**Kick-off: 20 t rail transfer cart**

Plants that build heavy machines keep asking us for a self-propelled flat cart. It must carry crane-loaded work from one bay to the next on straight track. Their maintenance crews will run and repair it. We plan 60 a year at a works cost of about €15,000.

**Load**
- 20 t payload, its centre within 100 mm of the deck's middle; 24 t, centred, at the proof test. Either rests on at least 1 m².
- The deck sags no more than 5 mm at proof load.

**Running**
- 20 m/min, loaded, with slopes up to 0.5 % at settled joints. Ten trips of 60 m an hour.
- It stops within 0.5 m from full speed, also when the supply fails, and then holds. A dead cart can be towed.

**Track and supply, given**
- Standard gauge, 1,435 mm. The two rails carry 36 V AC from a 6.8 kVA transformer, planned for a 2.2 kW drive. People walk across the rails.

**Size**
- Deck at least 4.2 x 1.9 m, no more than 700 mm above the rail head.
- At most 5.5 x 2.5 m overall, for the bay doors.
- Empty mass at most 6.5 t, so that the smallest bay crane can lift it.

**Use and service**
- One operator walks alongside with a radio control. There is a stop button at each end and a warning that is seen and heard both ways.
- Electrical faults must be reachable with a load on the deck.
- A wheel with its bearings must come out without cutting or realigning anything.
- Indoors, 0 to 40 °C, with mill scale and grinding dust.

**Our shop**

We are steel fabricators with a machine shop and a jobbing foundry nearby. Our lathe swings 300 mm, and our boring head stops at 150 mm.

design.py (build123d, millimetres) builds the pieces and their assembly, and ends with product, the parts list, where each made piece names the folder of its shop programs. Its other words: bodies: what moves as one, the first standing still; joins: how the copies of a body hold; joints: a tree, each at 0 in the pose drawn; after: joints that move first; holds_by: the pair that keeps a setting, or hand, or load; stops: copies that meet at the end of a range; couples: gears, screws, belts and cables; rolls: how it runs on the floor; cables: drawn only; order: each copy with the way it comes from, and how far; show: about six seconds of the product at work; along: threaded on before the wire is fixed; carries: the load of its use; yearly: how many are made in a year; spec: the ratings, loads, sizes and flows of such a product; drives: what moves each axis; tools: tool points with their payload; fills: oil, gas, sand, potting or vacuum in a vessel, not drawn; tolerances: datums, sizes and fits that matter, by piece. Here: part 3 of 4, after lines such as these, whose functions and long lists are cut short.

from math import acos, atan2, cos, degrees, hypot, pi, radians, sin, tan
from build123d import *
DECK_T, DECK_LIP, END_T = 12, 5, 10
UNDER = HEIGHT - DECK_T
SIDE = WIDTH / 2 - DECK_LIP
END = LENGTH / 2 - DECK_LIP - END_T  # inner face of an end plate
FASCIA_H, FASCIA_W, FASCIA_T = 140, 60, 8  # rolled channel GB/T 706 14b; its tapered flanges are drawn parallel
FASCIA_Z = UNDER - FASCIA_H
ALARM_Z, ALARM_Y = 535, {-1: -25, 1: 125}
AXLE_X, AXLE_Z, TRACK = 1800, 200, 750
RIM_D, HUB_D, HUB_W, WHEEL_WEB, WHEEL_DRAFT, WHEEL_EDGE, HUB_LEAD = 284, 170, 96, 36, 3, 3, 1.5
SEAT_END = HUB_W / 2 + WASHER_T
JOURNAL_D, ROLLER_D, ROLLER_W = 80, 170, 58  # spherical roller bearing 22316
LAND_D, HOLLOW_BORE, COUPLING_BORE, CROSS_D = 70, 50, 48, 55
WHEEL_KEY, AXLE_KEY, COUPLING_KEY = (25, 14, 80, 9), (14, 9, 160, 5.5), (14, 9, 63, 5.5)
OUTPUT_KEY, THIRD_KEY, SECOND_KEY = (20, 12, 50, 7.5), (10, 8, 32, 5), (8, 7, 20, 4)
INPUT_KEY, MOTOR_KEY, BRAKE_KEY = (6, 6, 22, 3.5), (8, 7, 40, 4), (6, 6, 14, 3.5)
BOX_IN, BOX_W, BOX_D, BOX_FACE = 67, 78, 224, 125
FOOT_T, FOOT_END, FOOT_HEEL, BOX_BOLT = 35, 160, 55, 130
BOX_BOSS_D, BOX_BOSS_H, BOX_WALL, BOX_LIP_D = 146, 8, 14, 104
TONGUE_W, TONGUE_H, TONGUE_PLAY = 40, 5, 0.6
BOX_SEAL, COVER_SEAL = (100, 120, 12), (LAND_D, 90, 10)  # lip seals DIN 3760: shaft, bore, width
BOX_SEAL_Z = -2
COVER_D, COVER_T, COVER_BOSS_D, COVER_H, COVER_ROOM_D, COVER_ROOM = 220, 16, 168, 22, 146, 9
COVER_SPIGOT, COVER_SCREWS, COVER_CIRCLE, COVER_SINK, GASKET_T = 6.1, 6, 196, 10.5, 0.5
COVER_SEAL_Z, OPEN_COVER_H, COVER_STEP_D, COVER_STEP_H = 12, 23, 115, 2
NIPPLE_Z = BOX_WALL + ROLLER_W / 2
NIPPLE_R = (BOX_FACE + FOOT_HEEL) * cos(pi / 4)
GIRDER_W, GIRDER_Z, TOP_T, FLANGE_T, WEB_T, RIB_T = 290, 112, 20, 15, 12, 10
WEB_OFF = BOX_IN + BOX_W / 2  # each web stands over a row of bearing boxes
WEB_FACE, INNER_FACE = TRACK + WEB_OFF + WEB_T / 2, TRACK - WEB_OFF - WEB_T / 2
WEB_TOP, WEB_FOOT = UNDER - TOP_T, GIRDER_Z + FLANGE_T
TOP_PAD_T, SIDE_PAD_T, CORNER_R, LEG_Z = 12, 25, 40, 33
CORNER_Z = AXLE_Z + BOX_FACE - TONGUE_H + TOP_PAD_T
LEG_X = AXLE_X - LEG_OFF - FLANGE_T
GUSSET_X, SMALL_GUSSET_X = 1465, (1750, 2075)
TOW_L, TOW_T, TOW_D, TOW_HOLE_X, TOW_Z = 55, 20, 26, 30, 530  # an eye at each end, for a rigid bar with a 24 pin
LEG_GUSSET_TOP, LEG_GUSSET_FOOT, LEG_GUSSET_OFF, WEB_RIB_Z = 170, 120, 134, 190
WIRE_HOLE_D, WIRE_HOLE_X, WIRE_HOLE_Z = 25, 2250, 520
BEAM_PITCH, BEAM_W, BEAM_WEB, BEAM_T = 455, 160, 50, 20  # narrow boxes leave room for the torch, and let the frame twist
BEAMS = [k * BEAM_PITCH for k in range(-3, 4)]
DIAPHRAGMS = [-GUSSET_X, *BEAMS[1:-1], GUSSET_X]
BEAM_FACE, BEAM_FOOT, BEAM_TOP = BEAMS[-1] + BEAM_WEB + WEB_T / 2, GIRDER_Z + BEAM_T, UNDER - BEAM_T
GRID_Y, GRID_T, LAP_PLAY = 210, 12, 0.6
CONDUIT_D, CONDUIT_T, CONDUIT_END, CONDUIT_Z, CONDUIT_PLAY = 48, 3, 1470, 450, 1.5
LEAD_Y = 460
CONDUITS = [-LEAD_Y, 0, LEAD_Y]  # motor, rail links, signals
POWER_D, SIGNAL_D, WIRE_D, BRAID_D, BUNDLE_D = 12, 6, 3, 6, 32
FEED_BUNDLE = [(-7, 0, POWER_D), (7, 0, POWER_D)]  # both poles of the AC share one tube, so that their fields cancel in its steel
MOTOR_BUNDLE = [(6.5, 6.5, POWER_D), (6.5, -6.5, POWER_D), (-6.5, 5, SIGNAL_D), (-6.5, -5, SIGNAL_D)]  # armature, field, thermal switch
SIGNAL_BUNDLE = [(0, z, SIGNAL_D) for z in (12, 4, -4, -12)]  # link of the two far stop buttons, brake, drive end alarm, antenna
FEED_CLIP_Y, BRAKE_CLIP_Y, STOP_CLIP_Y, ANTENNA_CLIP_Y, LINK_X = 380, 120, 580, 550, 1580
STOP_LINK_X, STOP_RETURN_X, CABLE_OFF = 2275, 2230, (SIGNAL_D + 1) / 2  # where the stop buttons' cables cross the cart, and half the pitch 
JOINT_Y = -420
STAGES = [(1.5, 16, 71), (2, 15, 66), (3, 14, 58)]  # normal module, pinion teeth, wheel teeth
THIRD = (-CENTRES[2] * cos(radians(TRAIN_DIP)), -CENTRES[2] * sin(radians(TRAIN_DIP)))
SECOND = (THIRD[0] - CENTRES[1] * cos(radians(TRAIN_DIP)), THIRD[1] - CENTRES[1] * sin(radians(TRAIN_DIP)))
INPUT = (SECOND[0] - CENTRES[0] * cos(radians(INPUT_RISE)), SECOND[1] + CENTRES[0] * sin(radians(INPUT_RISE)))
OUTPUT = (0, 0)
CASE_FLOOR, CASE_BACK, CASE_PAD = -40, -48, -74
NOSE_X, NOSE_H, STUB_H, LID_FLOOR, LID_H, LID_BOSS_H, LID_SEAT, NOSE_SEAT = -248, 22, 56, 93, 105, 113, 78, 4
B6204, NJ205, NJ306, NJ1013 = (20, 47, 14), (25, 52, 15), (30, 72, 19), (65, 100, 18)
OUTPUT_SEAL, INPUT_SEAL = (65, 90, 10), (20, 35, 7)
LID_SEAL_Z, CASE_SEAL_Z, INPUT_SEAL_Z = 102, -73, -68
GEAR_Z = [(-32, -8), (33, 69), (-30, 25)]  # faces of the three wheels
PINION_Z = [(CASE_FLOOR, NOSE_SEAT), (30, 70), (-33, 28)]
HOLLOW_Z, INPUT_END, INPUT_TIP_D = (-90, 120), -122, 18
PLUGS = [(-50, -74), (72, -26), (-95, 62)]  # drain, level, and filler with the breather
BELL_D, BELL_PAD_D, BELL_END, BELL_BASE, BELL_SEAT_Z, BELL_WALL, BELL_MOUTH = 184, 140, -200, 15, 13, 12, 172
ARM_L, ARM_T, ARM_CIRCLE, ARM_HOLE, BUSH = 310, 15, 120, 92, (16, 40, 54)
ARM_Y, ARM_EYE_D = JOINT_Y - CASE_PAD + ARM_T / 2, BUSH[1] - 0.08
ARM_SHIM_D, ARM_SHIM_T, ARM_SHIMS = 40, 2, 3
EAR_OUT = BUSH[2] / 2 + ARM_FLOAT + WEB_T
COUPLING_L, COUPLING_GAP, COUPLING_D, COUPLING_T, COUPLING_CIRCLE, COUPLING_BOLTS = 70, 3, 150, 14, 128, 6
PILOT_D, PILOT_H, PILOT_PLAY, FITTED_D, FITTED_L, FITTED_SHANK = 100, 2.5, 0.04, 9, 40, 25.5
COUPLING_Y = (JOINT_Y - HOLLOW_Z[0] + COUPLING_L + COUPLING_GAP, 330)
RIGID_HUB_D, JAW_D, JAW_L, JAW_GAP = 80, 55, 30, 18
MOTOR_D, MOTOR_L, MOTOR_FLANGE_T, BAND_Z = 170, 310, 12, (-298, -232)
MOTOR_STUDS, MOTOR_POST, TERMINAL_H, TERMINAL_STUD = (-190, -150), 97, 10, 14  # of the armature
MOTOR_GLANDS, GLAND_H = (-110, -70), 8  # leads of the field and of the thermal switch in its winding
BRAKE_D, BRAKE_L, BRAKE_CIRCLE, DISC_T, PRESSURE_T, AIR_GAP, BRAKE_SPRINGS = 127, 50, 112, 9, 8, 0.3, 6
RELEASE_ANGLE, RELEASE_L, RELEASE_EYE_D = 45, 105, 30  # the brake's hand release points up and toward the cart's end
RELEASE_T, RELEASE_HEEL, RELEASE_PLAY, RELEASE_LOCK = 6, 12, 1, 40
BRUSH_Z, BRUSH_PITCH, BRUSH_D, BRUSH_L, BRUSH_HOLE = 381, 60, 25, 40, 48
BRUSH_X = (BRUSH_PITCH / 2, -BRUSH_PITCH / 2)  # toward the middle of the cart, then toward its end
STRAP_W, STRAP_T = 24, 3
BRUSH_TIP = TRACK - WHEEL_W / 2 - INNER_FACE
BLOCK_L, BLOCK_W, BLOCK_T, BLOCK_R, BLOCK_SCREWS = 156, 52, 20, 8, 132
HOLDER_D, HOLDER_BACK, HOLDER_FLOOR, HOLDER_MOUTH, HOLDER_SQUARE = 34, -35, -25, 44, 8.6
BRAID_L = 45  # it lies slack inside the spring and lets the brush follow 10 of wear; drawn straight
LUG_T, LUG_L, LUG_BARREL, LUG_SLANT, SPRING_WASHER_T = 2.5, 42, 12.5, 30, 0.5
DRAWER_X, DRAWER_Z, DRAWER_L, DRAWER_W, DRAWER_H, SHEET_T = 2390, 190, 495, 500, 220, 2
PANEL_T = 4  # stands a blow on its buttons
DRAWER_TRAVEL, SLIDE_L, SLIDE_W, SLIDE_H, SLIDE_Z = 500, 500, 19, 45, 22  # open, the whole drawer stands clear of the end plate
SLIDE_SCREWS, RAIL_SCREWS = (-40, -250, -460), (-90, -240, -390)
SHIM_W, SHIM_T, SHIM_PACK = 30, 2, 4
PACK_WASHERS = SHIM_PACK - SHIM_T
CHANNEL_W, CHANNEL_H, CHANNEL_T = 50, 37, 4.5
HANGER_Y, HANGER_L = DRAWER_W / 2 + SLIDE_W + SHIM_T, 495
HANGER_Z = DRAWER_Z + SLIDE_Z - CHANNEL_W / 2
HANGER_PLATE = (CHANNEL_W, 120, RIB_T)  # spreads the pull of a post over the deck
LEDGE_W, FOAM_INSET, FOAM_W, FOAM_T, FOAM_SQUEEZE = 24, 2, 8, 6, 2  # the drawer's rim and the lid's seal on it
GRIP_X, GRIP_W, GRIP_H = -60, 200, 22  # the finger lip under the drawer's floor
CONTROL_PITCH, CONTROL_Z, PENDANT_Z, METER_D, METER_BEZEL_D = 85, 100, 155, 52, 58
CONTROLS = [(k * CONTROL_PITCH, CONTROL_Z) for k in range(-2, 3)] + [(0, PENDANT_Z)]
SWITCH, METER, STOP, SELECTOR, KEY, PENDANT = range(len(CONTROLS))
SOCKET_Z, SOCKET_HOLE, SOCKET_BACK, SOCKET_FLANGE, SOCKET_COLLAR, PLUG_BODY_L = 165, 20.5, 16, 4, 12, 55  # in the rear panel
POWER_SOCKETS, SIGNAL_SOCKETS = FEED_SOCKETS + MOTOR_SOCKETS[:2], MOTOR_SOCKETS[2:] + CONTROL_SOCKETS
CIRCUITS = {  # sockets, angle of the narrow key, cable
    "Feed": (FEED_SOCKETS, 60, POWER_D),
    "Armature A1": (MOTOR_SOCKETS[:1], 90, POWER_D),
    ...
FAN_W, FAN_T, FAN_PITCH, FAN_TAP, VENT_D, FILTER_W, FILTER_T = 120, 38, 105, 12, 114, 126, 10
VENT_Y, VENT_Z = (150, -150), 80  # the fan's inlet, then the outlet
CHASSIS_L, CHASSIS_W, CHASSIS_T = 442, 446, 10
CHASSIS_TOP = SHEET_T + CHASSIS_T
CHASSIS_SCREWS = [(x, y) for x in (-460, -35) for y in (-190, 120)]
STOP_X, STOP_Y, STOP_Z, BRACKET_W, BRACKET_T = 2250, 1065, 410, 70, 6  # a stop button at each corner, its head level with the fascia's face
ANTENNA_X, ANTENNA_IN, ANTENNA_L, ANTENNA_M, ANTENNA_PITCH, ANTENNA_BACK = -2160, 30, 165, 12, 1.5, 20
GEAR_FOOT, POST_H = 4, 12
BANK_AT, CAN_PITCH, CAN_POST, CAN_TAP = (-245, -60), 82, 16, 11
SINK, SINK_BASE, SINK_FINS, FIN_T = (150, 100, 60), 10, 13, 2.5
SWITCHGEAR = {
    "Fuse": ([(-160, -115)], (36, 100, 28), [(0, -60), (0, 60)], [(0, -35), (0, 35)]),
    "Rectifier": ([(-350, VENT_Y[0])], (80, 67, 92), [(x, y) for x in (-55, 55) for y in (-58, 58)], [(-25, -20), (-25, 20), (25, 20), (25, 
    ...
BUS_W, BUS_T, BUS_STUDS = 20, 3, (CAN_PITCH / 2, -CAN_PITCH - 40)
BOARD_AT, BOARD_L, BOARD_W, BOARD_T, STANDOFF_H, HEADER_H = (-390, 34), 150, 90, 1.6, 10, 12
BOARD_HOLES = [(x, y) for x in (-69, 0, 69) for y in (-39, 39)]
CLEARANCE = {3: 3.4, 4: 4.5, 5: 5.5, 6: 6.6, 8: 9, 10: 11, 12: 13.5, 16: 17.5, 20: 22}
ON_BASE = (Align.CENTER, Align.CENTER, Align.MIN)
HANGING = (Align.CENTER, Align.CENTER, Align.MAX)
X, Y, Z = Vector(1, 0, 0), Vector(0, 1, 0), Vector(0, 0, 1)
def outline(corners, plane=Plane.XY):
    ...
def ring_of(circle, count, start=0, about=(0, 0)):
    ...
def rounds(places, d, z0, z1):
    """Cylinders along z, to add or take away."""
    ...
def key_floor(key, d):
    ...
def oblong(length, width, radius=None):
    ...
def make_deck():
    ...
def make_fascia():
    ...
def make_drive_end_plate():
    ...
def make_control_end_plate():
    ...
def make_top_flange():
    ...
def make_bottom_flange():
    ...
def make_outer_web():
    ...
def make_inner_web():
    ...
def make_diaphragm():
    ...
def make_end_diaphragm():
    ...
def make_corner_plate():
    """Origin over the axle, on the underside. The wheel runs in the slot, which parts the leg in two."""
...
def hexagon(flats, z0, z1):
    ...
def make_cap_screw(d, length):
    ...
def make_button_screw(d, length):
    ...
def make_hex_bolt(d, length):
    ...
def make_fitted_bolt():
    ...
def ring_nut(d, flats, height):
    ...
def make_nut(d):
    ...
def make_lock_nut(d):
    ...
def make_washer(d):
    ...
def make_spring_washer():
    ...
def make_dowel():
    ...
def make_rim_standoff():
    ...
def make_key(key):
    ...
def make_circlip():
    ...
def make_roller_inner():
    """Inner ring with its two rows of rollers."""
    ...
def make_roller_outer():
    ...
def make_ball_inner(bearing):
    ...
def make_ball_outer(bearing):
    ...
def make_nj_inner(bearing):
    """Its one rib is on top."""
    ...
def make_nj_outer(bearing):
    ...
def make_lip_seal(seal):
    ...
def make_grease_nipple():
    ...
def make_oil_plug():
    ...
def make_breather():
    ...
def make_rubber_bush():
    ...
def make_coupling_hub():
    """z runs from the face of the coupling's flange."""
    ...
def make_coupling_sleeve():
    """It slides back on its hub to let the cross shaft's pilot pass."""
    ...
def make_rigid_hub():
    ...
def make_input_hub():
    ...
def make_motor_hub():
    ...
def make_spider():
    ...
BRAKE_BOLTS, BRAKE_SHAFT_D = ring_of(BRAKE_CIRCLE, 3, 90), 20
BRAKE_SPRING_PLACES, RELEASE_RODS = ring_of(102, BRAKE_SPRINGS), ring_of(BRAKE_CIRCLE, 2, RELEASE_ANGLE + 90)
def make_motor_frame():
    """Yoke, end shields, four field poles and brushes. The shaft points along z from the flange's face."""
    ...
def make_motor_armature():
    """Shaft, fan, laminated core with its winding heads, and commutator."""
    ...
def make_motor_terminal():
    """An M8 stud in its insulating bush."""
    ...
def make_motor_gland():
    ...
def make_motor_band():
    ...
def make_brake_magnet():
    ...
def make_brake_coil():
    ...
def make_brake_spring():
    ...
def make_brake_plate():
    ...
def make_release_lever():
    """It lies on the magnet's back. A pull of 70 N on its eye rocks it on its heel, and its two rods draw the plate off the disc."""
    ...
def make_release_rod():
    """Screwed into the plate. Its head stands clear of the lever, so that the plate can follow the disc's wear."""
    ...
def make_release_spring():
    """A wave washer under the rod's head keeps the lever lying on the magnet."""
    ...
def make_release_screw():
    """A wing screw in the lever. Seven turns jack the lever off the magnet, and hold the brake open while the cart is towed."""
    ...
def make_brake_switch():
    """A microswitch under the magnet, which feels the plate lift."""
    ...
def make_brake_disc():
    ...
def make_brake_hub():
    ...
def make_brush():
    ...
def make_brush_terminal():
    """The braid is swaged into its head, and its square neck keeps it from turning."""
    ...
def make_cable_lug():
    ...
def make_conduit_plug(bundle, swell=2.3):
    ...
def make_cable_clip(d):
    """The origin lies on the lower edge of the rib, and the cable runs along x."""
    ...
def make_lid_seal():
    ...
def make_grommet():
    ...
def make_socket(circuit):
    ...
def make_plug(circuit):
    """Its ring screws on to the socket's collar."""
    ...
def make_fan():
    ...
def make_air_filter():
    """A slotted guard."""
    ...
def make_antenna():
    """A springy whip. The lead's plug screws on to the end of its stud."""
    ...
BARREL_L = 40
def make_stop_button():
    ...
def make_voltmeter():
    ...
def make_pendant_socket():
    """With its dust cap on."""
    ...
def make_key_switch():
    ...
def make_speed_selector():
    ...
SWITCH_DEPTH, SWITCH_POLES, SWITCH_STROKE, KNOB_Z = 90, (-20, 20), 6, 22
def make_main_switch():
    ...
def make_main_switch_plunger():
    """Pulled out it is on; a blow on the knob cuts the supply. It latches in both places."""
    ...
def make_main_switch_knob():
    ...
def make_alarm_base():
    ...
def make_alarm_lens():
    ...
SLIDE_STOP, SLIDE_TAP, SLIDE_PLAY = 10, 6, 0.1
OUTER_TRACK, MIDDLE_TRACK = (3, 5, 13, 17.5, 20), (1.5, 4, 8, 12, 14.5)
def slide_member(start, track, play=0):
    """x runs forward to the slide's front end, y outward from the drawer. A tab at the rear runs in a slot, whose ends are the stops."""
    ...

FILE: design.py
def make_slide_outer():
    with BuildPart() as part:
        with Locations((0, SLIDE_W, 0)):
            Box(SLIDE_L, SLIDE_W - OUTER_TRACK[0], SLIDE_H, align=(Align.MAX, Align.MAX, Align.CENTER))
        add(slide_member(0, OUTER_TRACK), mode=Mode.SUBTRACT)
        with Locations(*[Location((x, SLIDE_W, 0), (-90, 0, 0)) for x in RAIL_SCREWS]):
            Cylinder(2.5, SLIDE_TAP, align=HANGING, mode=Mode.SUBTRACT)
    return part.part


def make_slide_middle():
    with BuildPart() as part:
        add(slide_member(MIDDLE_TRACK[0], OUTER_TRACK, SLIDE_PLAY))
        add(slide_member(0, MIDDLE_TRACK), mode=Mode.SUBTRACT)
    return part.part


def make_slide_inner():
    with BuildPart() as part:
        add(slide_member(0, MIDDLE_TRACK, SLIDE_PLAY))
        with Locations(*[Location((x, 0, 0), (90, 0, 0)) for x in SLIDE_SCREWS]):
            Cylinder(2.5, MIDDLE_TRACK[2], align=HANGING, mode=Mode.SUBTRACT)
    return part.part


def make_slide_lever():
    with BuildPart() as part:
        extrude(outline([(0, -19), (30, -19, 5), (30, 4, 5), (14, 19, 5), (0, 19)], Plane.XZ.offset(-1)), -SLIDE_W + 3)
    return part.part


def gear_mount(name):
    """The foot of a unit on the chassis, with its screw holes."""
    _, body, screws, _ = SWITCHGEAR[name]
    foot = [max(body[k], 2 * max(abs(p[k]) for p in screws) + 14) for k in range(2)]
    with BuildPart() as part:
        extrude(outline(oblong(*foot, 5)), GEAR_FOOT)
        with Locations(*screws):
            Hole(CLEARANCE[5] / 2)
    return part.part


def gear_body(name, base=GEAR_FOOT):
    """The housing of a unit, with its terminal posts."""
    _, (length, width, height), _, posts = SWITCHGEAR[name]
    with BuildPart() as part:
        extrude(outline(oblong(length - 2, width - 2, 4), Plane.XY.offset(base)), height - base)
        for place in posts:
            add(rounds([place], 14, height, height + POST_H))
    return part.part


def make_switchgear(name):
    with BuildPart() as part:
        add(gear_mount(name))
        add(gear_body(name))
    return part.part


def make_rectifier():
    """The bridge on its heat sink, whose fins lie along the fan's stream."""
    length, width, height = SINK
    with BuildPart() as part:
        extrude(outline(oblong(length, width + 30, 5)), GEAR_FOOT)
        with GridLocations(0, (width - FIN_T) / (SINK_FINS - 1), 1, SINK_FINS):
            Box(length, FIN_T, height, align=ON_BASE)
        with Locations((0, 0, height)):
            Box(length, width, SINK_BASE, align=HANGING)
        add(gear_body("Rectifier", height))
        with Locations(*SWITCHGEAR["Rectifier"][2]):
            Hole(CLEARANCE[5] / 2)
    return part.part


CAN_TOP = SWITCHGEAR["Capacitor"][1][2] + POST_H


def make_capacitor():
    _, (d, _, height), _, posts = SWITCHGEAR["Capacitor"]
    with BuildPart() as part:
        add(gear_mount("Capacitor"))
        Cylinder(d / 2 - 0.1, height, align=ON_BASE)
        add(rounds(posts, 14, height, CAN_TOP))
        add(rounds(posts, 6, CAN_TOP - CAN_TAP, CAN_TOP), mode=Mode.SUBTRACT)
    return part.part


def make_standoff():
    with BuildPart() as part:
        add(hexagon(5.5, 0, STANDOFF_H))
        add(rounds([(0, 0)], 3, -6, 0))
        add(rounds([(0, 0)], 3, STANDOFF_H - 6, STANDOFF_H), mode=Mode.SUBTRACT)
    return part.part


# ---------------------------------------------------------------- places

def at(x, y, z, up=Z, right=X):
    return Location(Plane((x, y, z), x_dir=right, z_dir=up))


def lengthwise(x, y, z, way=1):
    """An upright plate whose own x runs along the cart."""
    return at(x, y, z, Y * -way, X * way)


def crosswise(x, y, z, way=1):
    """An upright plate whose own x runs across the cart."""
    return at(x, y, z, X * way, Y * way)


WAYS = (-1, 1)
FLIP, HALF_TURN = Rot(180, 0, 0), Rot(0, 0, 180)
CORNERS = [(end, side) for end in WAYS for side in WAYS]  # drive near, drive far, idle near, idle far
SEATS = [(end, side, face) for end, side in CORNERS for face in (1, -1)]  # outer, then inner box of each wheel
WHEELS = [at(end * AXLE_X, side * TRACK, AXLE_Z, Y * side) for end, side in CORNERS]
WHEEL_FACES = [wheel * turn for wheel in WHEELS for turn in (Location(), FLIP)]
BOXES = [at(end * AXLE_X, side * (TRACK + face * BOX_IN), AXLE_Z, Y * (side * face), X * -end if side * face == end else Z) for end, side, face in SEATS]
COVERS = [box * Pos(0, 0, BOX_W + GASKET_T) for box in BOXES]
OPEN = [k for k, (end, _, face) in enumerate(SEATS) if end < 0 and face < 0]
SHUT = [k for k in range(len(SEATS)) if k not in OPEN]
# The bolt holes of a box, on its faces: x runs toward the axle, z toward the box.
TOP_SEATS = [at(end * (AXLE_X + BOX_BOLT), side * (TRACK + face * WEB_OFF), CORNER_Z - TOP_PAD_T, -Z, X * -end) for end, side, face in SEATS]
SIDE_SEATS = [at(end * (LEG_X + FLANGE_T + SIDE_PAD_T), side * (TRACK + face * WEB_OFF), AXLE_Z - BOX_BOLT, X * end, Z) for end, side, face in SEATS]
BOLT_SEATS = [(seat, t) for pair in zip(TOP_SEATS, SIDE_SEATS) for seat, t in zip(pair, (TOP_PAD_T, SIDE_PAD_T))]

REDUCER = at(-AXLE_X, JOINT_Y, AXLE_Z, -Y)


def meshed(turn, stage, wheel, pinion):
    """How far a pinion stands turned so that it meshes with its wheel."""
    line = degrees(atan2(pinion[1] - wheel[1], pinion[0] - wheel[0]))
    phase = (line - turn) * STAGES[stage][2] / 360
    return (line + 180 - (0.5 - phase) * 360 / STAGES[stage][1]) % (360 / STAGES[stage][1])


THIRD_TURN = meshed(180, 2, OUTPUT, THIRD)
SECOND_TURN = meshed(THIRD_TURN, 1, THIRD, SECOND)
INPUT_TURN = meshed(SECOND_TURN, 0, SECOND, INPUT)
ON_THIRD, ON_SECOND, ON_INPUT = (REDUCER * Pos(*place) * Rot(0, 0, turn) for place, turn in ((THIRD, THIRD_TURN), (SECOND, SECOND_TURN), (INPUT, INPUT_TURN)))
BELL = REDUCER * Pos(*INPUT, CASE_PAD) * FLIP
MOTOR = REDUCER * Pos(*INPUT, BELL_END)
ARMATURE = ON_INPUT * Pos(0, 0, BELL_END)
BRAKE = MOTOR * Pos(0, 0, -MOTOR_L) * Rot(0, 180, 0)
BRAKE_ROTOR = ARMATURE * Pos(0, 0, -MOTOR_L) * FLIP
COUPLINGS = [at(-AXLE_X, y, AXLE_Z, Y * way) for y in COUPLING_Y for way in WAYS]
CROSS = at(-AXLE_X, sum(COUPLING_Y) / 2, AXLE_Z, Y)
ARM_EYE = at(ARM_L - AXLE_X, ARM_Y, AXLE_Z, Y)
COLLECTORS = [at(end * AXLE_X, side * INNER_FACE, BRUSH_Z, Y * side, X * -end) for end, side in CORNERS]
ARM_FACES = [ARM_EYE, ARM_EYE * FLIP]
HOLDERS = [place * Pos(x, 0) for place in COLLECTORS for x in BRUSH_X]
STUDS = [place * Pos(0, 0, HOLDER_BACK - STRAP_T) * FLIP for place in HOLDERS]
MOTOR_POSTS, GLANDS = ([MOTOR * Location((0, MOTOR_POST, z), (-90, 0, 0)) for z in places] for places in (MOTOR_STUDS, MOTOR_GLANDS))
RELEASE = BRAKE * Pos(0, 0, BRAKE_L) * Rot(0, 0, RELEASE_ANGLE)
MOUTHS = [[at(end * CONDUIT_END, y, CONDUIT_Z, X * end, Y if y < 0 else -Y) for end in WAYS] for y in CONDUITS]
# Cable clips: the cross rib that each grips, and its y
RIB_X = [end * x for end in WAYS for x in SMALL_GUSSET_X]
BUNDLE_CLIPS = [(0, -LEAD_Y), *[(k, side * LEAD_Y) for k in (2, 3) for side in WAYS]]
POWER_CLIPS = [(3, y) for y in (-FEED_CLIP_Y, FEED_CLIP_Y, *POWER_SOCKETS)]
SIGNAL_CLIPS = [*[(3, y) for y in SIGNAL_SOCKETS], (0, ALARM_Y[-1]), (1, ALARM_Y[-1]), (0, BRAKE_CLIP_Y), (1, STOP_CLIP_Y), (1, ANTENNA_CLIP_Y)]
LINK_CLIPS = [at(end * LINK_X, side * GRID_Y, FASCIA_Z, Z, Y) for end, side in CORNERS]  # on the long ribs
STOP_CLIPS = [*[(STOP_LINK_X, k) for k in range(4)], (STOP_RETURN_X, 2)]  # how far from the cart's middle, and the long rib that each grips
STOP_CLIP_PLACES = [at(CORNERS[k][0] * x, CORNERS[k][1] * GRID_Y, FASCIA_Z, Z, Y) for x, k in STOP_CLIPS]
ALARMS = [at(end * (END + END_T), ALARM_Y[end], ALARM_Z, X * end, Y) for end in WAYS]

CORNER_STOPS = [at(end * STOP_X, side * (STOP_Y + BRACKET_T / 2), STOP_Z, Y * side) for end, side in CORNERS]
ANTENNA = at(ANTENNA_X, SIDE - ANTENNA_IN, FASCIA_Z, -Z)

DRAWER = Pos(DRAWER_X, 0, DRAWER_Z)
PANEL = [DRAWER * crosswise(0, y, z) for y, z in CONTROLS]
SOCKETS = {y: DRAWER * at(-DRAWER_L, y, SOCKET_Z, -X, Z) for y in POWER_SOCKETS + SIGNAL_SOCKETS}
VENTS = [DRAWER * at(-DRAWER_L, y, VENT_Z, -X, Z) for y in VENT_Y]
SLIDES = [at(END, side * DRAWER_W / 2, DRAWER_Z + SLIDE_Z, Z * side) for side in WAYS]
RAIL_SEATS = [at(END + x, side * HANGER_Y, DRAWER_Z + SLIDE_Z, Y * side, -Z) for side in WAYS for x in RAIL_SCREWS]
ON_CHASSIS = {name: [DRAWER * Pos(x, y, CHASSIS_TOP) for x, y in row[0]] for name, row in SWITCHGEAR.items()}
BUSBARS = [DRAWER * at(BANK_AT[0] + pole * CAN_POST, BANK_AT[1], CHASSIS_TOP + CAN_TOP + BUS_T, Z, Y * pole) for pole in (1, -1)]  # plus, then minus
BOARD = DRAWER * Pos(*BOARD_AT, CHASSIS_TOP + STANDOFF_H)


def point(place, x=0, y=0, z=0):
    return (place * Pos(x, y, z)).position


def post(name, k):
    return point(ON_CHASSIS[name][0], *SWITCHGEAR[name][3][k], SWITCHGEAR[name][1][2] + POST_H)


def aimed(start, target):
    """A lug that lies level and points at a terminal."""
    return at(*start, Z, Vector(target.X - start.X, target.Y - start.Y).normalized())


def slanted(stud, way):
    """A collector's lug. It points along the cart and up, so that a key still reaches the block's screws."""
    return at(*stud.position, Plane(stud).z_dir, X * (way * cos(radians(LUG_SLANT))) + Z * sin(radians(LUG_SLANT)))


BUS_LINKS = [post("Main contactor", 1), post("Controller", 0), post("Controller", 1), post("Rectifier", 3)]
BUS_LUGS = [aimed(stud, target) for stud, target in zip([point(bar, x) for bar in BUSBARS for x in BUS_STUDS], BUS_LINKS)]
# Lugs: the rail link on each wheel's first stud, the feed on each idle wheel's second, then the busbars' and the motor's. The drive wheels' second studs have none.
LUGS = [*[slanted(stud, -end) for stud, (end, _) in zip(STUDS[::2], CORNERS)], *[slanted(stud, 1) for stud in STUDS[5::2]], *BUS_LUGS, *MOTOR_POSTS]
FEED_LUG, BUS_LUG, MOTOR_LUG = 4, 6, 10  # where each kind begins in that list
NUT_SEATS = [place * Pos(0, 0, LUG_T) for place in LUGS] + STUDS[1:4:2]


def behind(place, thickness):
    return place * Pos(0, 0, -thickness) * FLIP


def keyed(place, key, d, z, turn=0):
    return place * Rot(0, 0, turn) * Pos(key_floor(key, d), 0, z)


def ball_places(place, bearing):
    return [place * Pos(0, 0, CASE_FLOOR - bearing[2]), place * Pos(0, 0, NOSE_SEAT)]


def nj_places(place, bearing):
    return [place * Pos(0, 0, CASE_FLOOR - bearing[2]), place * Pos(0, 0, LID_SEAT + bearing[2]) * FLIP]


def socket_places(circuit):
    return [SOCKETS[y] for y in CIRCUITS[circuit][0]]


def clip_places(clips):
    return [Pos(RIB_X[k], y, FASCIA_Z) for k, y in clips]


def copies(piece, places):
    return [place * piece for place in places]


if __name__ == "__main__":
    assembly = Compound(children=[
        Pos(0, 0, UNDER + DECK_T / 2) * make_deck(),  # Deck-1
        *copies(make_fascia(), [at(0, side * SIDE, FASCIA_Z + FASCIA_H / 2, Y * -side) for side in WAYS]),  # Fascia
        crosswise(-END - END_T / 2, 0, UNDER) * make_drive_end_plate(),  # Drive end plate-1
        crosswise(END + END_T / 2, 0, UNDER) * make_control_end_plate(),  # Control end plate-1
        *copies(make_top_flange(), [Pos(0, side * TRACK, WEB_TOP + TOP_T / 2) for side in WAYS]),  # Top flange
        *copies(make_bottom_flange(), [Pos(0, side * TRACK, GIRDER_Z + FLANGE_T / 2) for side in WAYS]),  # Bottom flange
        *copies(make_outer_web(), [lengthwise(0, side * (TRACK + WEB_OFF), UNDER) for side in WAYS]),  # Outer web
        *copies(make_inner_web(), [lengthwise(0, side * (TRACK - WEB_OFF), UNDER) for side in WAYS]),  # Inner web
        *copies(make_diaphragm(), [crosswise(x, side * TRACK, UNDER) for side in WAYS for x in DIAPHRAGMS]),  # Diaphragm
        *copies(make_end_diaphragm(), [crosswise(end * SMALL_GUSSET_X[1], side * TRACK, UNDER) for end, side in CORNERS]),  # End diaphragm
        *copies(make_corner_plate(), [at(end * AXLE_X, side * TRACK, CORNER_Z, Z, X * end) for end, side in CORNERS]),  # Corner plate
        *copies(make_top_pad(), TOP_SEATS),  # Top pad
        *copies(make_side_pad(), SIDE_SEATS),  # Side pad
        *copies(make_large_gusset(), [crosswise(end * GUSSET_X, side * WEB_FACE, UNDER, side) for end, side in CORNERS]),  # Large gusset
        *copies(make_small_gusset(), [crosswise(end * x, side * WEB_FACE, UNDER, side) for end, side in CORNERS for x in SMALL_GUSSET_X]),  # Small gusset
        *copies(make_outrigger(), [crosswise(x, side * WEB_FACE, UNDER, side) for side in WAYS for x in BEAMS[1:-1]]),  # Outrigger
        *copies(make_leg_gusset(), [lengthwise(end * LEG_X, side * (TRACK + face * LEG_GUSSET_OFF), GIRDER_Z, -end) for end, side, face in SEATS]),  # Leg gusset
        *copies(make_web_rib(), [Pos(end * (LEG_X - WEB_RIB_L / 2), side * (WEB_FACE + WEB_RIB_W / 2), WEB_RIB_Z) for end, side in CORNERS]),  # Web rib
        *copies(make_cross_flange(), [Pos(x, 0, z) for x in BEAMS for z in (UNDER - BEAM_T / 2, GIRDER_Z + BEAM_T / 2)]),  # Cross flange
        *copies(make_cross_web(), [crosswise(x + way * BEAM_WEB, 0, UNDER) for x in BEAMS for way in WAYS]),  # Cross web
        *copies(make_deck_rib(), [lengthwise(x + BEAM_PITCH / 2, side * GRID_Y, UNDER) for x in BEAMS[:-1] for side in WAYS]),  # Deck rib
        *copies(make_long_rib(), [lengthwise(end * BEAM_FACE, side * GRID_Y, UNDER, end) for end, side in CORNERS]),  # Long rib
        *copies(make_cross_rib(), [crosswise(x, 0, UNDER) for x in RIB_X]),  # Cross rib
        *copies(make_conduit(), [crosswise(0, y, CONDUIT_Z) for y in CONDUITS]),  # Conduit
        *copies(make_torque_ear(), [lengthwise(ARM_L - AXLE_X, ARM_Y + way * (EAR_OUT - WEB_T / 2), AXLE_Z) for way in WAYS]),  # Torque ear
        *copies(make_stop_bracket(), [lengthwise(end * STOP_X, side * STOP_Y, STOP_Z) for end, side in CORNERS]),  # Stop bracket
        *copies(make_tow_eye(), [lengthwise(end * (END + END_T), -GRID_Y, TOW_Z, end) for end in WAYS]),  # Tow eye
        *copies(make_hanger_plate(), [Pos(x, side * (HANGER_Y + CHANNEL_H / 2), UNDER - HANGER_PLATE[2] / 2) for side in WAYS for x in POST_X]),  # Hanger plate
        *copies(make_hanger_post(), [at(x, side * HANGER_Y, HANGER_Z + POST_L / 2, Y * side, Z) for side in WAYS for x in POST_X]),  # Hanger post
        *copies(make_hanger_rail(), [at(END - HANGER_L / 2, side * HANGER_Y, DRAWER_Z + SLIDE_Z, Y * side) for side in WAYS]),  # Hanger rail

        *copies(make_wheel(), [wheel * Rot(0, 0, SLEEVE_KEYS[0][3]) for wheel in WHEELS]),  # Wheel
        *copies(make_insulating_sleeve(), WHEELS),  # Insulating sleeve
        *copies(make_insulating_washer(), [face * Pos(0, 0, HUB_W / 2) for face in WHEEL_FACES]),  # Insulating washer
        *copies(make_wheel_spacer(), [face * Pos(0, 0, SEAT_END) for face in WHEEL_FACES]),  # Wheel spacer
        WHEELS[0] * make_drive_shaft(),  # Drive shaft-1
        WHEELS[1] * make_stub_shaft(),  # Stub shaft-1
        *copies(make_idle_shaft(), WHEELS[2:]),  # Idle shaft
        CROSS * make_cross_shaft(),  # Cross shaft-1
        *copies(make_key(WHEEL_KEY), [keyed(wheel, *key) for wheel in WHEELS for key in SEAT_KEYS + SLEEVE_KEYS]),  # Wheel key
        keyed(WHEELS[0], AXLE_KEY, HOLLOW_BORE, AXLE_KEY_Z) * make_key(AXLE_KEY),  # Axle key-1
        *copies(make_key(COUPLING_KEY), [keyed(place, COUPLING_KEY, COUPLING_BORE, COUPLING_GAP + COUPLING_L / 2) for place in COUPLINGS]),  # Coupling key
        *copies(make_bearing_box(), BOXES),  # Bearing box
        *copies(make_lip_seal(BOX_SEAL), [box * Pos(0, 0, BOX_SEAL_Z) for box in BOXES]),  # Box seal
        *copies(make_roller_inner(), [box * Pos(0, 0, BOX_WALL) for box in BOXES]),  # Roller bearing inner
        *copies(make_roller_outer(), [box * Pos(0, 0, BOX_WALL) for box in BOXES]),  # Roller bearing outer
        *copies(make_circlip(), [box * Pos(0, 0, BOX_WALL + ROLLER_W) for box in BOXES]),  # Circlip
        *copies(make_cover_gasket(), [box * Pos(0, 0, BOX_W + GASKET_T / 2) for box in BOXES]),  # Cover gasket
        *copies(make_bearing_cover(), [COVERS[k] for k in SHUT]),  # Bearing cover
        *copies(make_open_cover(), [COVERS[k] for k in OPEN]),  # Open cover
        *copies(make_lip_seal(COVER_SEAL), [behind(COVERS[k], -COVER_SEAL_Z - COVER_SEAL[2]) for k in OPEN]),  # Cover seal
        *copies(make_cap_screw(10, 20), [place * Pos(x, y, COVER_T - COVER_SINK) for place in COVERS for x, y in COVER_PLACES]),  # Cover screw
        *copies(make_grease_nipple(), [box * Rot(0, 0, 45) * at(NIPPLE_R, 0, NIPPLE_Z, X, Z) for box in BOXES]),  # Grease nipple
        *copies(make_cap_screw(20, 90), [seat * Pos(0, 0, FOOT_T - TONGUE_H) for seat in TOP_SEATS]),  # Top bolt
        *copies(make_cap_screw(20, 100), [seat * Pos(0, 0, FOOT_T - TONGUE_H) for seat in SIDE_SEATS]),  # Side bolt
        *copies(make_washer(20), [behind(seat, t + FLANGE_T) for seat, t in BOLT_SEATS]),  # Box washer
        *copies(make_lock_nut(20), [behind(seat, t + FLANGE_T + WASHERS[20][2]) for seat, t in BOLT_SEATS]),  # Box nut
        *copies(make_coupling_hub(), COUPLINGS[::3]),  # Coupling hub
        *copies(make_coupling_sleeve(), COUPLINGS[::3]),  # Coupling sleeve
        *copies(make_rigid_hub(), COUPLINGS[1:3]),  # Rigid hub
        *copies(make_fitted_bolt(), [place * Pos(x, y, COUPLING_T) for place in COUPLINGS[1:3] for x, y in ring_of(COUPLING_CIRCLE, COUPLING_BOLTS)]),  # Coupling bolt
        *copies(make_lock_nut(8), [behind(place * Pos(x, y), COUPLING_T) for place in COUPLINGS[1:3] for x, y in ring_of(COUPLING_CIRCLE, COUPLING_BOLTS)]),  # Coupling nut

        REDUCER * make_reducer_case(),  # Reducer case-1
        REDUCER * make_reducer_lid(),  # Reducer lid-1
        REDUCER * make_case_gasket(),  # Case gasket-1
        *copies(make_cap_screw(8, 25), [REDUCER * Pos(x, y, SCREW_SEAT) for x, y in CASE_BOLTS]),  # Case screw
        *copies(make_dowel(), [REDUCER * Pos(x, y, -DOWEL_L / 2) for x, y in DOWELS]),  # Dowel
        *copies(make_oil_plug(), [REDUCER * Pos(x, y, PLUG_SEAT) for x, y in PLUGS[:2]]),  # Oil plug
        REDUCER * Pos(*PLUGS[2], PLUG_SEAT) * make_breather(),  # Breather-1
        REDUCER * make_hollow_shaft(),  # Hollow shaft-1
        REDUCER * Pos(0, 0, GEAR_MID[2]) * HALF_TURN * make_output_gear(),  # Output gear-1
        keyed(REDUCER, *HOLLOW_KEY) * make_key(OUTPUT_KEY),  # Output key-1
        REDUCER * Pos(0, 0, GEAR_Z[2][1]) * make_output_spacer(),  # Output spacer-1
        *copies(make_nj_inner(NJ1013), nj_places(REDUCER, NJ1013)),  # Output bearing inner
        *copies(make_nj_outer(NJ1013), nj_places(REDUCER, NJ1013)),  # Output bearing outer
        *copies(make_lip_seal(OUTPUT_SEAL), [REDUCER * Pos(0, 0, CASE_SEAL_Z), behind(REDUCER, -LID_SEAL_Z - OUTPUT_SEAL[2])]),  # Output seal
        ON_THIRD * make_third_pinion(),  # Third pinion-1
        ON_THIRD * Pos(0, 0, GEAR_MID[1]) * make_second_gear(),  # Second gear-1
        keyed(ON_THIRD, *THIRD_PINION[2][0]) * make_key(THIRD_KEY),  # Third key-1
        ON_THIRD * Pos(0, 0, GEAR_Z[1][1]) * make_third_spacer(),  # Third spacer-1
        *copies(make_nj_inner(NJ306), nj_places(ON_THIRD, NJ306)),  # Third bearing inner
        *copies(make_nj_outer(NJ306), nj_places(ON_THIRD, NJ306)),  # Third bearing outer
        ON_SECOND * make_second_pinion(),  # Second pinion-1
        ON_SECOND * Pos(0, 0, GEAR_MID[0]) * make_first_gear(),  # First gear-1
        keyed(ON_SECOND, *SECOND_PINION[2][0]) * make_key(SECOND_KEY),  # Second key-1
        *copies(make_second_spacer(), [ON_SECOND * Pos(0, 0, z) for z in (CASE_FLOOR, PINION_Z[1][1])]),  # Second spacer
        *copies(make_nj_inner(NJ205), nj_places(ON_SECOND, NJ205)),  # Second bearing inner
        *copies(make_nj_outer(NJ205), nj_places(ON_SECOND, NJ205)),  # Second bearing outer
        ON_INPUT * make_input_pinion(),  # Input pinion-1
        keyed(ON_INPUT, *INPUT_PINION[2][0]) * make_key(INPUT_KEY),  # Input key-1
        *copies(make_ball_inner(B6204), ball_places(ON_INPUT, B6204)),  # Input bearing inner
        *copies(make_ball_outer(B6204), ball_places(ON_INPUT, B6204)),  # Input bearing outer
        ON_INPUT * Pos(0, 0, INPUT_SEAL_Z) * make_lip_seal(INPUT_SEAL),  # Input seal-1
        BELL * make_motor_bell(),  # Motor bell-1
        *copies(make_cap_screw(10, 25), [BELL * Pos(x, y, BELL_SEAT_Z) for x, y in BELL_BOLTS]),  # Bell screw
        REDUCER * Pos(0, 0, CASE_PAD - ARM_T / 2) * make_torque_arm(),  # Torque arm-1
        *copies(make_hex_bolt(10, 30), [behind(REDUCER * Pos(x, y, CASE_PAD), ARM_T) for x, y in ARM_BOLTS]),  # Arm bolt
        ARM_EYE * make_rubber_bush(),  # Rubber bush-1
        *copies(make_arm_shim(), [face * Pos(0, 0, BUSH[2] / 2 + (k + 0.5) * ARM_SHIM_T) for k in range(ARM_SHIMS) for face in ARM_FACES]),  # Arm shim
        *copies(make_washer(16), [face * Pos(0, 0, EAR_OUT) for face in ARM_FACES]),  # Arm washer
        ARM_FACES[0] * Pos(0, 0, EAR_OUT + WASHERS[16][2]) * make_hex_bolt(16, 120),  # Arm pin-1
        ARM_FACES[1] * Pos(0, 0, EAR_OUT + WASHERS[16][2]) * make_lock_nut(16),  # Arm nut-1
        ON_INPUT * Pos(0, 0, INPUT_END) * FLIP * make_input_hub(),  # Input hub-1
        ON_INPUT * Pos(0, 0, INPUT_END - JAW_GAP) * make_spider(),  # Spider-1
        ON_INPUT * Pos(0, 0, INPUT_END - JAW_GAP) * make_motor_hub(),  # Motor hub-1
        MOTOR * make_motor_frame(),  # Motor frame-1
        ARMATURE * make_motor_armature(),  # Motor armature-1
        MOTOR * make_motor_band(),  # Motor band-1
        *copies(make_motor_terminal(), MOTOR_POSTS),  # Motor terminal
        *copies(make_motor_gland(), GLANDS),  # Motor gland
        *copies(make_hex_bolt(12, 30), [behind(MOTOR * Pos(x, y), MOTOR_FLANGE_T) for x, y in MOTOR_BOLTS]),  # Motor bolt
        BRAKE * make_brake_magnet(),  # Brake magnet-1
        BRAKE * make_brake_coil(),  # Brake coil-1
        *copies(make_brake_spring(), [BRAKE * Pos(x, y, DISC_T + PRESSURE_T) for x, y in BRAKE_SPRING_PLACES]),  # Brake spring
        BRAKE * make_brake_plate(),  # Brake plate-1
        BRAKE_ROTOR * make_brake_disc(),  # Brake disc-1
        BRAKE_ROTOR * make_brake_hub(),  # Brake hub-1
        BRAKE * make_brake_switch(),  # Brake switch-1
        RELEASE * make_release_lever(),  # Release lever-1
        *copies(make_release_rod(), [BRAKE * Pos(x, y) for x, y in RELEASE_RODS]),  # Release rod
        *copies(make_release_spring(), [BRAKE * Pos(x, y, BRAKE_L + RELEASE_T) for x, y in RELEASE_RODS]),  # Release spring
        RELEASE * Pos(RELEASE_LOCK, 0, 16 + RELEASE_PLAY) * make_release_screw(),  # Release screw-1
        *copies(make_cap_screw(6, 60), [BRAKE * Pos(x, y, BRAKE_L) for x, y in BRAKE_BOLTS]),  # Brake screw

        *copies(make_collector_block(), COLLECTORS),  # Collector block
        *copies(make_brush_holder(), HOLDERS),  # Brush holder
        *copies(make_brush_spring(), [place * Pos(0, 0, HOLDER_FLOOR) for place in HOLDERS]),  # Brush spring
        *copies(make_brush(), [place * Pos(0, 0, BRUSH_TIP - BRUSH_L) for place in HOLDERS]),  # Brush
        *copies(make_brush_terminal(), [place * Pos(0, 0, HOLDER_FLOOR) for place in HOLDERS]),  # Brush terminal
        *copies(make_brush_strap(), [place * Pos(0, 0, HOLDER_BACK - STRAP_T / 2) for place in COLLECTORS]),  # Brush strap
        *copies(make_washer(8), [behind(place * Pos(x, y), BLOCK_T) for place in COLLECTORS for x, y in BLOCK_HOLES]),  # Collector washer
        *copies(make_cap_screw(8, 35), [behind(place * Pos(x, y), BLOCK_T + WASHERS[8][2]) for place in COLLECTORS for x, y in BLOCK_HOLES]),  # Collector screw
        *copies(make_cable_lug(), LUGS),  # Cable lug
        *copies(make_spring_washer(), NUT_SEATS),  # Terminal washer
        *copies(make_nut(8), [place * Pos(0, 0, SPRING_WASHER_T) for place in NUT_SEATS]),  # Terminal nut
        *copies(make_conduit_plug(MOTOR_BUNDLE, 1.7), MOUTHS[0]),  # Motor conduit plug
        *copies(make_conduit_plug(FEED_BUNDLE, 1.7), MOUTHS[1]),  # Feed conduit plug
        *copies(make_conduit_plug(SIGNAL_BUNDLE), MOUTHS[2]),  # Signal conduit plug
        *copies(make_cable_clip(BUNDLE_D), clip_places(BUNDLE_CLIPS)),  # Bundle clip
        *copies(make_cable_clip(POWER_D), clip_places(POWER_CLIPS) + LINK_CLIPS),  # Power clip
        *copies(make_cable_clip(SIGNAL_D), clip_places(SIGNAL_CLIPS) + STOP_CLIP_PLACES),  # Signal clip
        *copies(make_grommet(), [lengthwise(end * WIRE_HOLE_X, side * (TRACK + face * WEB_OFF), WIRE_HOLE_Z) for end, side in CORNERS for face in WAYS]),  # Grommet
        *copies(make_alarm_base(), ALARMS),  # Alarm base
        *copies(make_alarm_lens(), ALARMS),  # Alarm lens
        ANTENNA * make_antenna(),  # Antenna-1

        DRAWER * make_drawer_body(),  # Drawer body-1
        DRAWER * crosswise(-PANEL_T / 2, 0, 0) * make_front_panel(),  # Front panel-1
        DRAWER * crosswise(SHEET_T / 2 - DRAWER_L, 0, 0) * make_rear_panel(),  # Rear panel-1
        DRAWER * make_drawer_lid(),  # Drawer lid-1
        DRAWER * Pos(-DRAWER_L / 2, 0, WALL_TOP + PANEL_T / 2) * make_drawer_rim(),  # Drawer rim-1
        DRAWER * Pos(-DRAWER_L / 2, 0, DRAWER_H - FOAM_T / 2) * make_lid_seal(),  # Lid seal-1
        *copies(make_rim_standoff(), [DRAWER * Pos(x, y, WALL_TOP) for x, y in LID_HOLES]),  # Rim standoff
        *copies(make_button_screw(5, 8), [DRAWER * Pos(x, y, DRAWER_H + SHEET_T) for x, y in LID_HOLES]),  # Lid screw
        DRAWER * crosswise(GRIP_X, 0, 0) * make_finger_lip(),  # Finger lip-1
        *copies(make_slide_outer(), SLIDES),  # Slide outer
        *copies(make_slide_middle(), SLIDES),  # Slide middle
        *copies(make_slide_inner(), SLIDES),  # Slide inner
        SLIDES[1] * make_slide_lever(),  # Slide lever-1
        *copies(make_button_screw(5, 8), [DRAWER * at(x, side * (DRAWER_W / 2 - SHEET_T), z, Y * -side) for side in WAYS for x, z in SLIDE_HOLES]),  # Slide screw

        *copies(make_slide_shim(), [seat * Pos(0, 0, -SHIM_T / 2) for seat in RAIL_SEATS]),  # Slide shim
        *copies(make_washer(5), [seat * Pos(0, 0, CHANNEL_T + k) for k in range(PACK_WASHERS) for seat in RAIL_SEATS]),  # Rail washer
        *copies(make_button_screw(5, 14), [seat * Pos(0, 0, CHANNEL_T + PACK_WASHERS) for seat in RAIL_SEATS]),  # Rail screw
        DRAWER * Pos(0, 0, SHEET_T + CHASSIS_T / 2) * make_chassis(),  # Chassis-1
        *copies(make_button_screw(6, 10), [DRAWER * Pos(x, y) * FLIP for x, y in CHASSIS_SCREWS]),  # Chassis screw
        *copies(make_switchgear("Fuse"), ON_CHASSIS["Fuse"]),  # Fuse
        *copies(make_rectifier(), ON_CHASSIS["Rectifier"]),  # Rectifier
        *copies(make_switchgear("Main contactor"), ON_CHASSIS["Main contactor"]),  # Main contactor
        *copies(make_switchgear("Precharge breaker"), ON_CHASSIS["Precharge breaker"]),  # Precharge breaker
        *copies(make_switchgear("Precharge resistor"), ON_CHASSIS["Precharge resistor"]),  # Precharge resistor
        *copies(make_switchgear("Precharge relay"), ON_CHASSIS["Precharge relay"]),  # Precharge relay
        *copies(make_switchgear("Bleed resistor"), ON_CHASSIS["Bleed resistor"]),  # Bleed resistor
        *copies(make_capacitor(), ON_CHASSIS["Capacitor"]),  # Capacitor
        *copies(make_switchgear("Controller"), ON_CHASSIS["Controller"]),  # Controller
        *copies(make_switchgear("Control fuse"), ON_CHASSIS["Control fuse"]),  # Control fuse
        *copies(make_switchgear("Converter"), ON_CHASSIS["Converter"]),  # Converter
        *copies(make_switchgear("Receiver"), ON_CHASSIS["Receiver"]),  # Receiver
        *copies(make_busbar(), [bar * Pos(0, 0, -BUS_T / 2) for bar in BUSBARS]),  # Busbar
        *copies(make_cap_screw(6, 12), [bar * Pos(x, y) for bar in BUSBARS for x, y in BUS_HOLES]),  # Busbar screw
        *copies(make_hex_bolt(8, 16), [behind(bar * Pos(x, 0), BUS_T) for bar in BUSBARS for x in BUS_STUDS]),  # Busbar stud
        *copies(make_cap_screw(5, 12), [DRAWER * Pos(x, y, CHASSIS_TOP + GEAR_FOOT) for x, y in GEAR_SCREWS]),  # Switchgear screw
        *copies(make_standoff(), [DRAWER * Pos(x, y, CHASSIS_TOP) for x, y in STANDOFFS]),  # Standoff
        BOARD * make_relay_board(),  # Relay board-1
        *copies(make_cap_screw(3, 6), [BOARD * Pos(x, y, BOARD_T) for x, y in BOARD_HOLES]),  # Board screw
        PANEL[SWITCH] * make_main_switch(),  # Main switch-1
        PANEL[SWITCH] * make_main_switch_plunger(),  # Main switch plunger-1
        PANEL[SWITCH] * Pos(0, 0, KNOB_Z) * make_main_switch_knob(),  # Main switch knob-1
        PANEL[METER] * make_voltmeter(),  # Voltmeter-1
        behind(PANEL[METER], PANEL_T) * ring_nut(METER_D, 58, 8),  # Meter nut-1
        *copies(make_stop_button(), [PANEL[STOP], *CORNER_STOPS]),  # Stop button
        PANEL[SELECTOR] * make_speed_selector(),  # Speed selector-1
        PANEL[KEY] * make_key_switch(),  # Key switch-1
        PANEL[PENDANT] * make_pendant_socket(),  # Pendant socket-1
        *copies(ring_nut(22, 27, 6), [PANEL[SWITCH], *[behind(p, PANEL_T) for p in PANEL[STOP:]], *[behind(p, BRACKET_T) for p in CORNER_STOPS], *[behind(p, END_T) for p in ALARMS]]),  # Panel nut
        *copies(make_socket("Feed"), socket_places("Feed")),  # Feed socket
        *copies(make_plug("Feed"), socket_places("Feed")),  # Feed plug
        *copies(make_socket("Armature A1"), socket_places("Armature A1")),  # Armature A1 socket
        *copies(make_plug("Armature A1"), socket_places("Armature A1")),  # Armature A1 plug
        *copies(make_socket("Armature A2"), socket_places("Armature A2")),  # Armature A2 socket
        *copies(make_plug("Armature A2"), socket_places("Armature A2")),  # Armature A2 plug
        *copies(make_socket("Field"), socket_places("Field")),  # Field socket
        *copies(make_plug("Field"), socket_places("Field")),  # Field plug
        *copies(make_socket("Thermal switch"), socket_places("Thermal switch")),  # Thermal switch socket
        *copies(make_plug("Thermal switch"), socket_places("Thermal switch")),  # Thermal switch plug
        *copies(make_socket("Corner stop"), socket_places("Corner stop")),  # Corner stop socket
        *copies(make_plug("Corner stop"), socket_places("Corner stop")),  # Corner stop plug
        *copies(make_socket("Brake"), socket_places("Brake")),  # Brake socket
        *copies(make_plug("Brake"), socket_places("Brake")),  # Brake plug
        *copies(make_socket("Alarm"), socket_places("Alarm")),  # Alarm socket
        *copies(make_plug("Alarm"), socket_places("Alarm")),  # Alarm plug
        *copies(make_socket("Antenna"), socket_places("Antenna")),  # Antenna socket
        *copies(make_plug("Antenna"), socket_places("Antenna")),  # Antenna plug
        *copies(ring_nut(20, 26, 6), [behind(place, SHEET_T) for place in SOCKETS.values()]),  # Socket nut
        behind(VENTS[0], SHEET_T) * make_fan(),  # Fan-1
        *copies(make_air_filter(), VENTS),  # Air filter
        *copies(make_cap_screw(4, 20), [vent * Pos(x, y, FILTER_T) for vent in VENTS for x, y in FAN_HOLES]),  # Filter screw
        *copies(make_lock_nut(4), [behind(VENTS[1] * Pos(x, y), SHEET_T) for x, y in FAN_HOLES]),  # Filter nut
    ])


# ---------------------------------------------------------------- pieces

YELLOW, BLUE, SLATE, GREY = "#f2bb05 paint", "#3080bd paint", "#333d4a paint", "#d4d5d0 paint"


def made(material, finish, *names, **more):
    return {name: {"folder": name.lower().replace(" ", "_"), "material": material, "finish": finish, **more} for name in names}


def standard(size, *names, **more):
    return {name: {"bought": size, **more} for name in names}


def bought(name, what, material, finish, grams, *threads, **more):
    return {name: {"bought": what, "material": material, "finish": finish, "grams": grams, **({"threads": list(threads)} if threads else {}), **more}}


def thread(male, d, pitch, start, end):
    axial = lambda p: list(p) if isinstance(p, tuple) else [0, 0, p]
    return {"male": male, "d": d, "pitch": pitch, "from": axial(start), "to": axial(end)}


def key_piece(name, key):
    return bought(name, "parallel key DIN 6885 A %g x %g x %g" % key[:3], "steel C45", "steel", round(key[0] * key[1] * key[2] * 0.0074))


def seal_piece(name, seal, grams):
    return bought(name, "double-lip shaft seal DIN 3760 AS %g x %g x %g NBR" % seal, "rubber NBR", "black rubber", grams)


def two_rings(name, what, inner, outer):
    return {**bought(name + " inner", what, "bearing steel 100Cr6", "steel", inner), **bought(name + " outer", what, "bearing steel 100Cr6", "steel", outer)}


def connector(circuit, poles, grams):
    what = f"round %s with screw lock, key position {CIRCUITS[circuit][1]} deg, {poles}"
    return {**bought(circuit + " socket", what % "socket", "PA6", "black plastic", grams, *SOCKET_THREADS),
            **bought(circuit + " plug", what % "plug", "PA6", "black plastic", round(1.5 * grams), PLUG_THREAD)}


MOTOR_NAME = "separately excited DC traction motor 36 V 2.2 kW 1500 rpm, field 5 A, thermal switch 130 C 24 V 5 A, flange FF215"
BRAKE_NAME = "spring-applied electromagnetic brake 16 N m, 24 V 30 W, with lockable hand release and release switch"
SLIDE_NAME = "pair of heavy full-extension drawer slides 500 mm, 100 kg, one with a lock-in and lock-out latch"
BRUSH_NAME = f"copper-graphite brush 25 x 40 with 16 mm2 braid {BRAID_L} long and M8 terminal stud, 80 A"
ONE_POLE, TWO_POLES = "1 pole, 200 A, for 35 mm2", "2 poles, 60 V 10 A"
SWITCH_NAME = "latching push-pull main switch 250 A 80 V"
RADIO_NAME = ("radio remote set, 100 m: receiver 24 V 2 W with two direction relays and a stop relay that opens on the stop button or a lost link, "
              "and its paired hand transmitter with forward, reverse and stop")
ALARM_NAME = "flashing lamp with sounder 24 V 5 W, 115 dB"
COUPLING_NAME = "crowned-tooth gear coupling half 1800 N m (3600 peak), bore 48, with pilot recess and reamed bolt holes"
PLUG_NAME = "split expanding plug with strain relief for a 42 bore, %s"
CLIP_NAME = "hammer-on flange clip for 12 mm plate, with a lined cable clamp %g"
BARREL = thread(True, 22, 1.5, 0, -BARREL_L)
SOCKET_THREADS = thread(True, 20, 1.5, 0, -SOCKET_BACK), thread(True, 20, 1.5, SOCKET_FLANGE, SOCKET_FLANGE + SOCKET_COLLAR)
PLUG_THREAD = thread(False, 20, 1.5, SOCKET_FLANGE + 2, SOCKET_FLANGE + SOCKET_COLLAR)

PIECES = {
    **made("mild steel S235", YELLOW, "Deck", "Fascia", "Drive end plate", "Control end plate", "Top flange", "Bottom flange", "Outer web", "Inner web",
           "Diaphragm", "End diaphragm", "Corner plate", "Top pad", "Side pad", "Large gusset", "Small gusset", "Outrigger", "Leg gusset", "Web rib",
           "Cross flange", "Cross web", "Deck rib", "Long rib", "Cross rib", "Conduit", "Torque ear", "Stop bracket", "Tow eye", "Hanger plate", "Hanger post", "Hanger rail"),
    **made("alloy steel 42CrMo4", "#6b675a steel", "Wheel"),
    **made("PA6-GF30", "black plastic", "Insulating sleeve"),
    **made("PA6", "#e8dfb8 plastic", "Insulating washer"),
    **made("steel C45", "blackened steel", "Wheel spacer"),
    **made("steel C45", "steel", "Second spacer", "Third spacer", "Output spacer"),
    **made("alloy steel 42CrMo4", "blackened steel", "Drive shaft", "Stub shaft", "Idle shaft", "Cross shaft"),  # bar sold quenched and tempered
    **made("alloy steel 42CrMo4", "steel", "Hollow shaft"),  # tube sold quenched and tempered
    **made("ductile iron", BLUE, "Bearing box"),
    **made("cast iron", BLUE, "Bearing cover", "Open cover"),
    **made("card", "#4d6b8a paper", "Cover gasket", "Case gasket"),  # oil-proof fibre jointing, drawn as squeezed
    **made("cast iron", SLATE, "Reducer case", "Reducer lid", "Motor bell"),
    **made("case-hardening steel 16MnCr5", "steel", "Input pinion", "Second pinion", "Third pinion", "First gear", "Second gear", "Output gear"),
    **made("mild steel S235", SLATE, "Torque arm"),
    **made("phenolic laminate", "#6b3f1d plastic", "Collector block"),
    **made("brass C360", "brass", "Brush holder"),
    **made("stainless steel 304", "stainless steel", "Brush spring"),
    **made("steel DC01", GREY, "Drawer body", "Rear panel", "Drawer lid"),
    **made("mild steel S235", GREY, "Front panel", "Drawer rim", "Finger lip"),
    **made("galvanised steel DX51D", "zinc steel", "Slide shim", "Arm shim"),
    **made("copper", "tin", "Busbar", "Brush strap"),
    **made("aluminium 6061-T6", "aluminium", "Chassis"),
    **made("FR4", "green plastic", "Relay board"),

    # Screws are of class 8.8 and the arm's bolts of 10.9. All that go into tapped holes are set with medium threadlocker
    **standard("ISO4762 M10x20", "Cover screw", finish=BLUE),
    **standard("ISO4762 M20x90", "Top bolt", finish=BLUE),
    **standard("ISO4762 M20x100", "Side bolt", finish=BLUE),
    **standard("ISO7089 M20", "Box washer"),
    **standard("ISO7040 M20", "Box nut", finish=YELLOW),
    **standard("ISO7040 M8", "Coupling nut"),
    **standard("ISO4032 M8", "Terminal nut"),
    **standard("DIN137 M8", "Terminal washer"),
    **standard("ISO4762 M8x25", "Case screw", finish=SLATE),
    **standard("ISO2338 8x20", "Dowel"),
    **standard("ISO4762 M10x25", "Bell screw"),
    **standard("ISO4017 M10x30", "Arm bolt"),
    **standard("ISO4017 M16x120", "Arm pin"),
    **standard("ISO7089 M16", "Arm washer"),
    **standard("ISO7040 M16", "Arm nut"),
    **standard("ISO4017 M12x30", "Motor bolt", finish=SLATE),
    **standard("ISO4762 M6x60", "Brake screw"),
    **standard("ISO4762 M8x35", "Collector screw"),
    **standard("ISO7089 M8", "Collector washer"),
    **standard("STANDOFF M5x8", "Rim standoff"),
    **standard("ISO7380 M5x8", "Lid screw", "Slide screw"),
    **standard("ISO7380 M5x14", "Rail screw"),
    **standard("ISO7089 M5", "Rail washer"),
    **standard("ISO4762 M4x20", "Filter screw"),
    **standard("ISO10511 M4", "Filter nut"),
    **standard("ISO4762 M6x12", "Busbar screw"),
    **standard("ISO4017 M8x16", "Busbar stud"),
    **standard("ISO7380 M6x10", "Chassis screw"),
    **standard("ISO4762 M5x12", "Switchgear screw"),
    **standard("ISO4762 M3x6", "Board screw"),
    **standard("BEARING 6204", "Input bearing inner", "Input bearing outer"),

    **two_rings("Second bearing", "cylindrical roller bearing NJ205E, 25 x 52 x 15, C0 27 kN", 40, 100),
    **two_rings("Third bearing", "cylindrical roller bearing NJ306E, 30 x 72 x 19, C0 48 kN", 95, 275),
    **two_rings("Output bearing", "cylindrical roller bearing NJ1013, 65 x 100 x 18, C0 51 kN", 160, 330),
    **two_rings("Roller bearing", "spherical roller bearing 22316 W33, 80 x 170 x 58", 4000, 2300),
    **key_piece("Wheel key", WHEEL_KEY), **key_piece("Axle key", AXLE_KEY), **key_piece("Coupling key", COUPLING_KEY),
    **key_piece("Output key", OUTPUT_KEY), **key_piece("Third key", THIRD_KEY), **key_piece("Second key", SECOND_KEY), **key_piece("Input key", INPUT_KEY),
    **seal_piece("Box seal", BOX_SEAL, 60), **seal_piece("Cover seal", COVER_SEAL, 40),
    **seal_piece("Output seal", OUTPUT_SEAL, 45), **seal_piece("Input seal", INPUT_SEAL, 8),
    **bought("Circlip", "circlip DIN 471 80 x 2.5", "spring steel", "blackened steel", 27, flexible=True),
    **bought("Grease nipple", "angled grease nipple DIN 71412 C M10 x 1", "mild steel S235", "zinc steel", 15, thread(True, 10, 1, 0, -7)),
    **bought("Oil plug", "oil plug DIN 908 M16 x 1.5 with sealing ring", "mild steel S235", "zinc steel", 22, thread(True, PLUG_D, PLUG_PITCH, 0, -PLUG_L)),
    **bought("Breather", "breather valve M16 x 1.5 with sealing ring", "brass C360", "brass", 35, thread(True, PLUG_D, PLUG_PITCH, 0, -PLUG_L)),
    **bought("Rubber bush", "bonded rubber bush with steel sleeves %g x %g x %g, 10 kN" % BUSH, "mild steel S235", "black rubber", 220),
    **bought("Coupling hub", COUPLING_NAME, "steel C45", "blackened steel", 1470),
    **bought("Coupling sleeve", COUPLING_NAME, "steel C45", SLATE, 2070),
    **bought("Rigid hub", "rigid half of a gear coupling 1800 N m (3600 peak), bore 48, with pilot and reamed bolt holes", "steel C45", SLATE, 3180),
    **bought("Coupling bolt", "fitted bolt DIN 609 M8 x 40, shank 9 k6, class 8.8", "bolt steel 23MnB4", "blackened steel", 24, thread(True, 8, 1.25, -FITTED_SHANK, -FITTED_L)),
    **bought("Input hub", "jaw coupling hub size 24, bore 18", "steel C45", "steel", 530),
    **bought("Motor hub", "jaw coupling hub size 24, bore 28", "steel C45", "steel", 450),
    **bought("Spider", "jaw coupling spider size 24, 98 Shore A, 60 N m", "TPU", "red plastic", 24),
    **bought("Motor frame", MOTOR_NAME, "mild steel S235", "#38445a paint", 27000,
             *[thread(False, 6, 1, (x, y, -MOTOR_L), (x, y, 13 - MOTOR_L)) for x, y in BRAKE_BOLTS]),
    **bought("Motor terminal", MOTOR_NAME, "brass C360", "brass", 25, thread(True, 8, 1.25, 0, TERMINAL_STUD)),
    **bought("Motor gland", MOTOR_NAME, "PA6", "black plastic", 6),
    **bought("Motor armature", MOTOR_NAME, "steel C45", "copper", 13000),
    **bought("Motor band", MOTOR_NAME, "stainless steel 304", "chrome", 300),
    **bought("Brake magnet", BRAKE_NAME, "mild steel S235", "blackened steel", 2300),
    **bought("Brake coil", BRAKE_NAME, "copper", "copper", 450),
    **bought("Brake spring", BRAKE_NAME, "spring steel", "steel", 4),
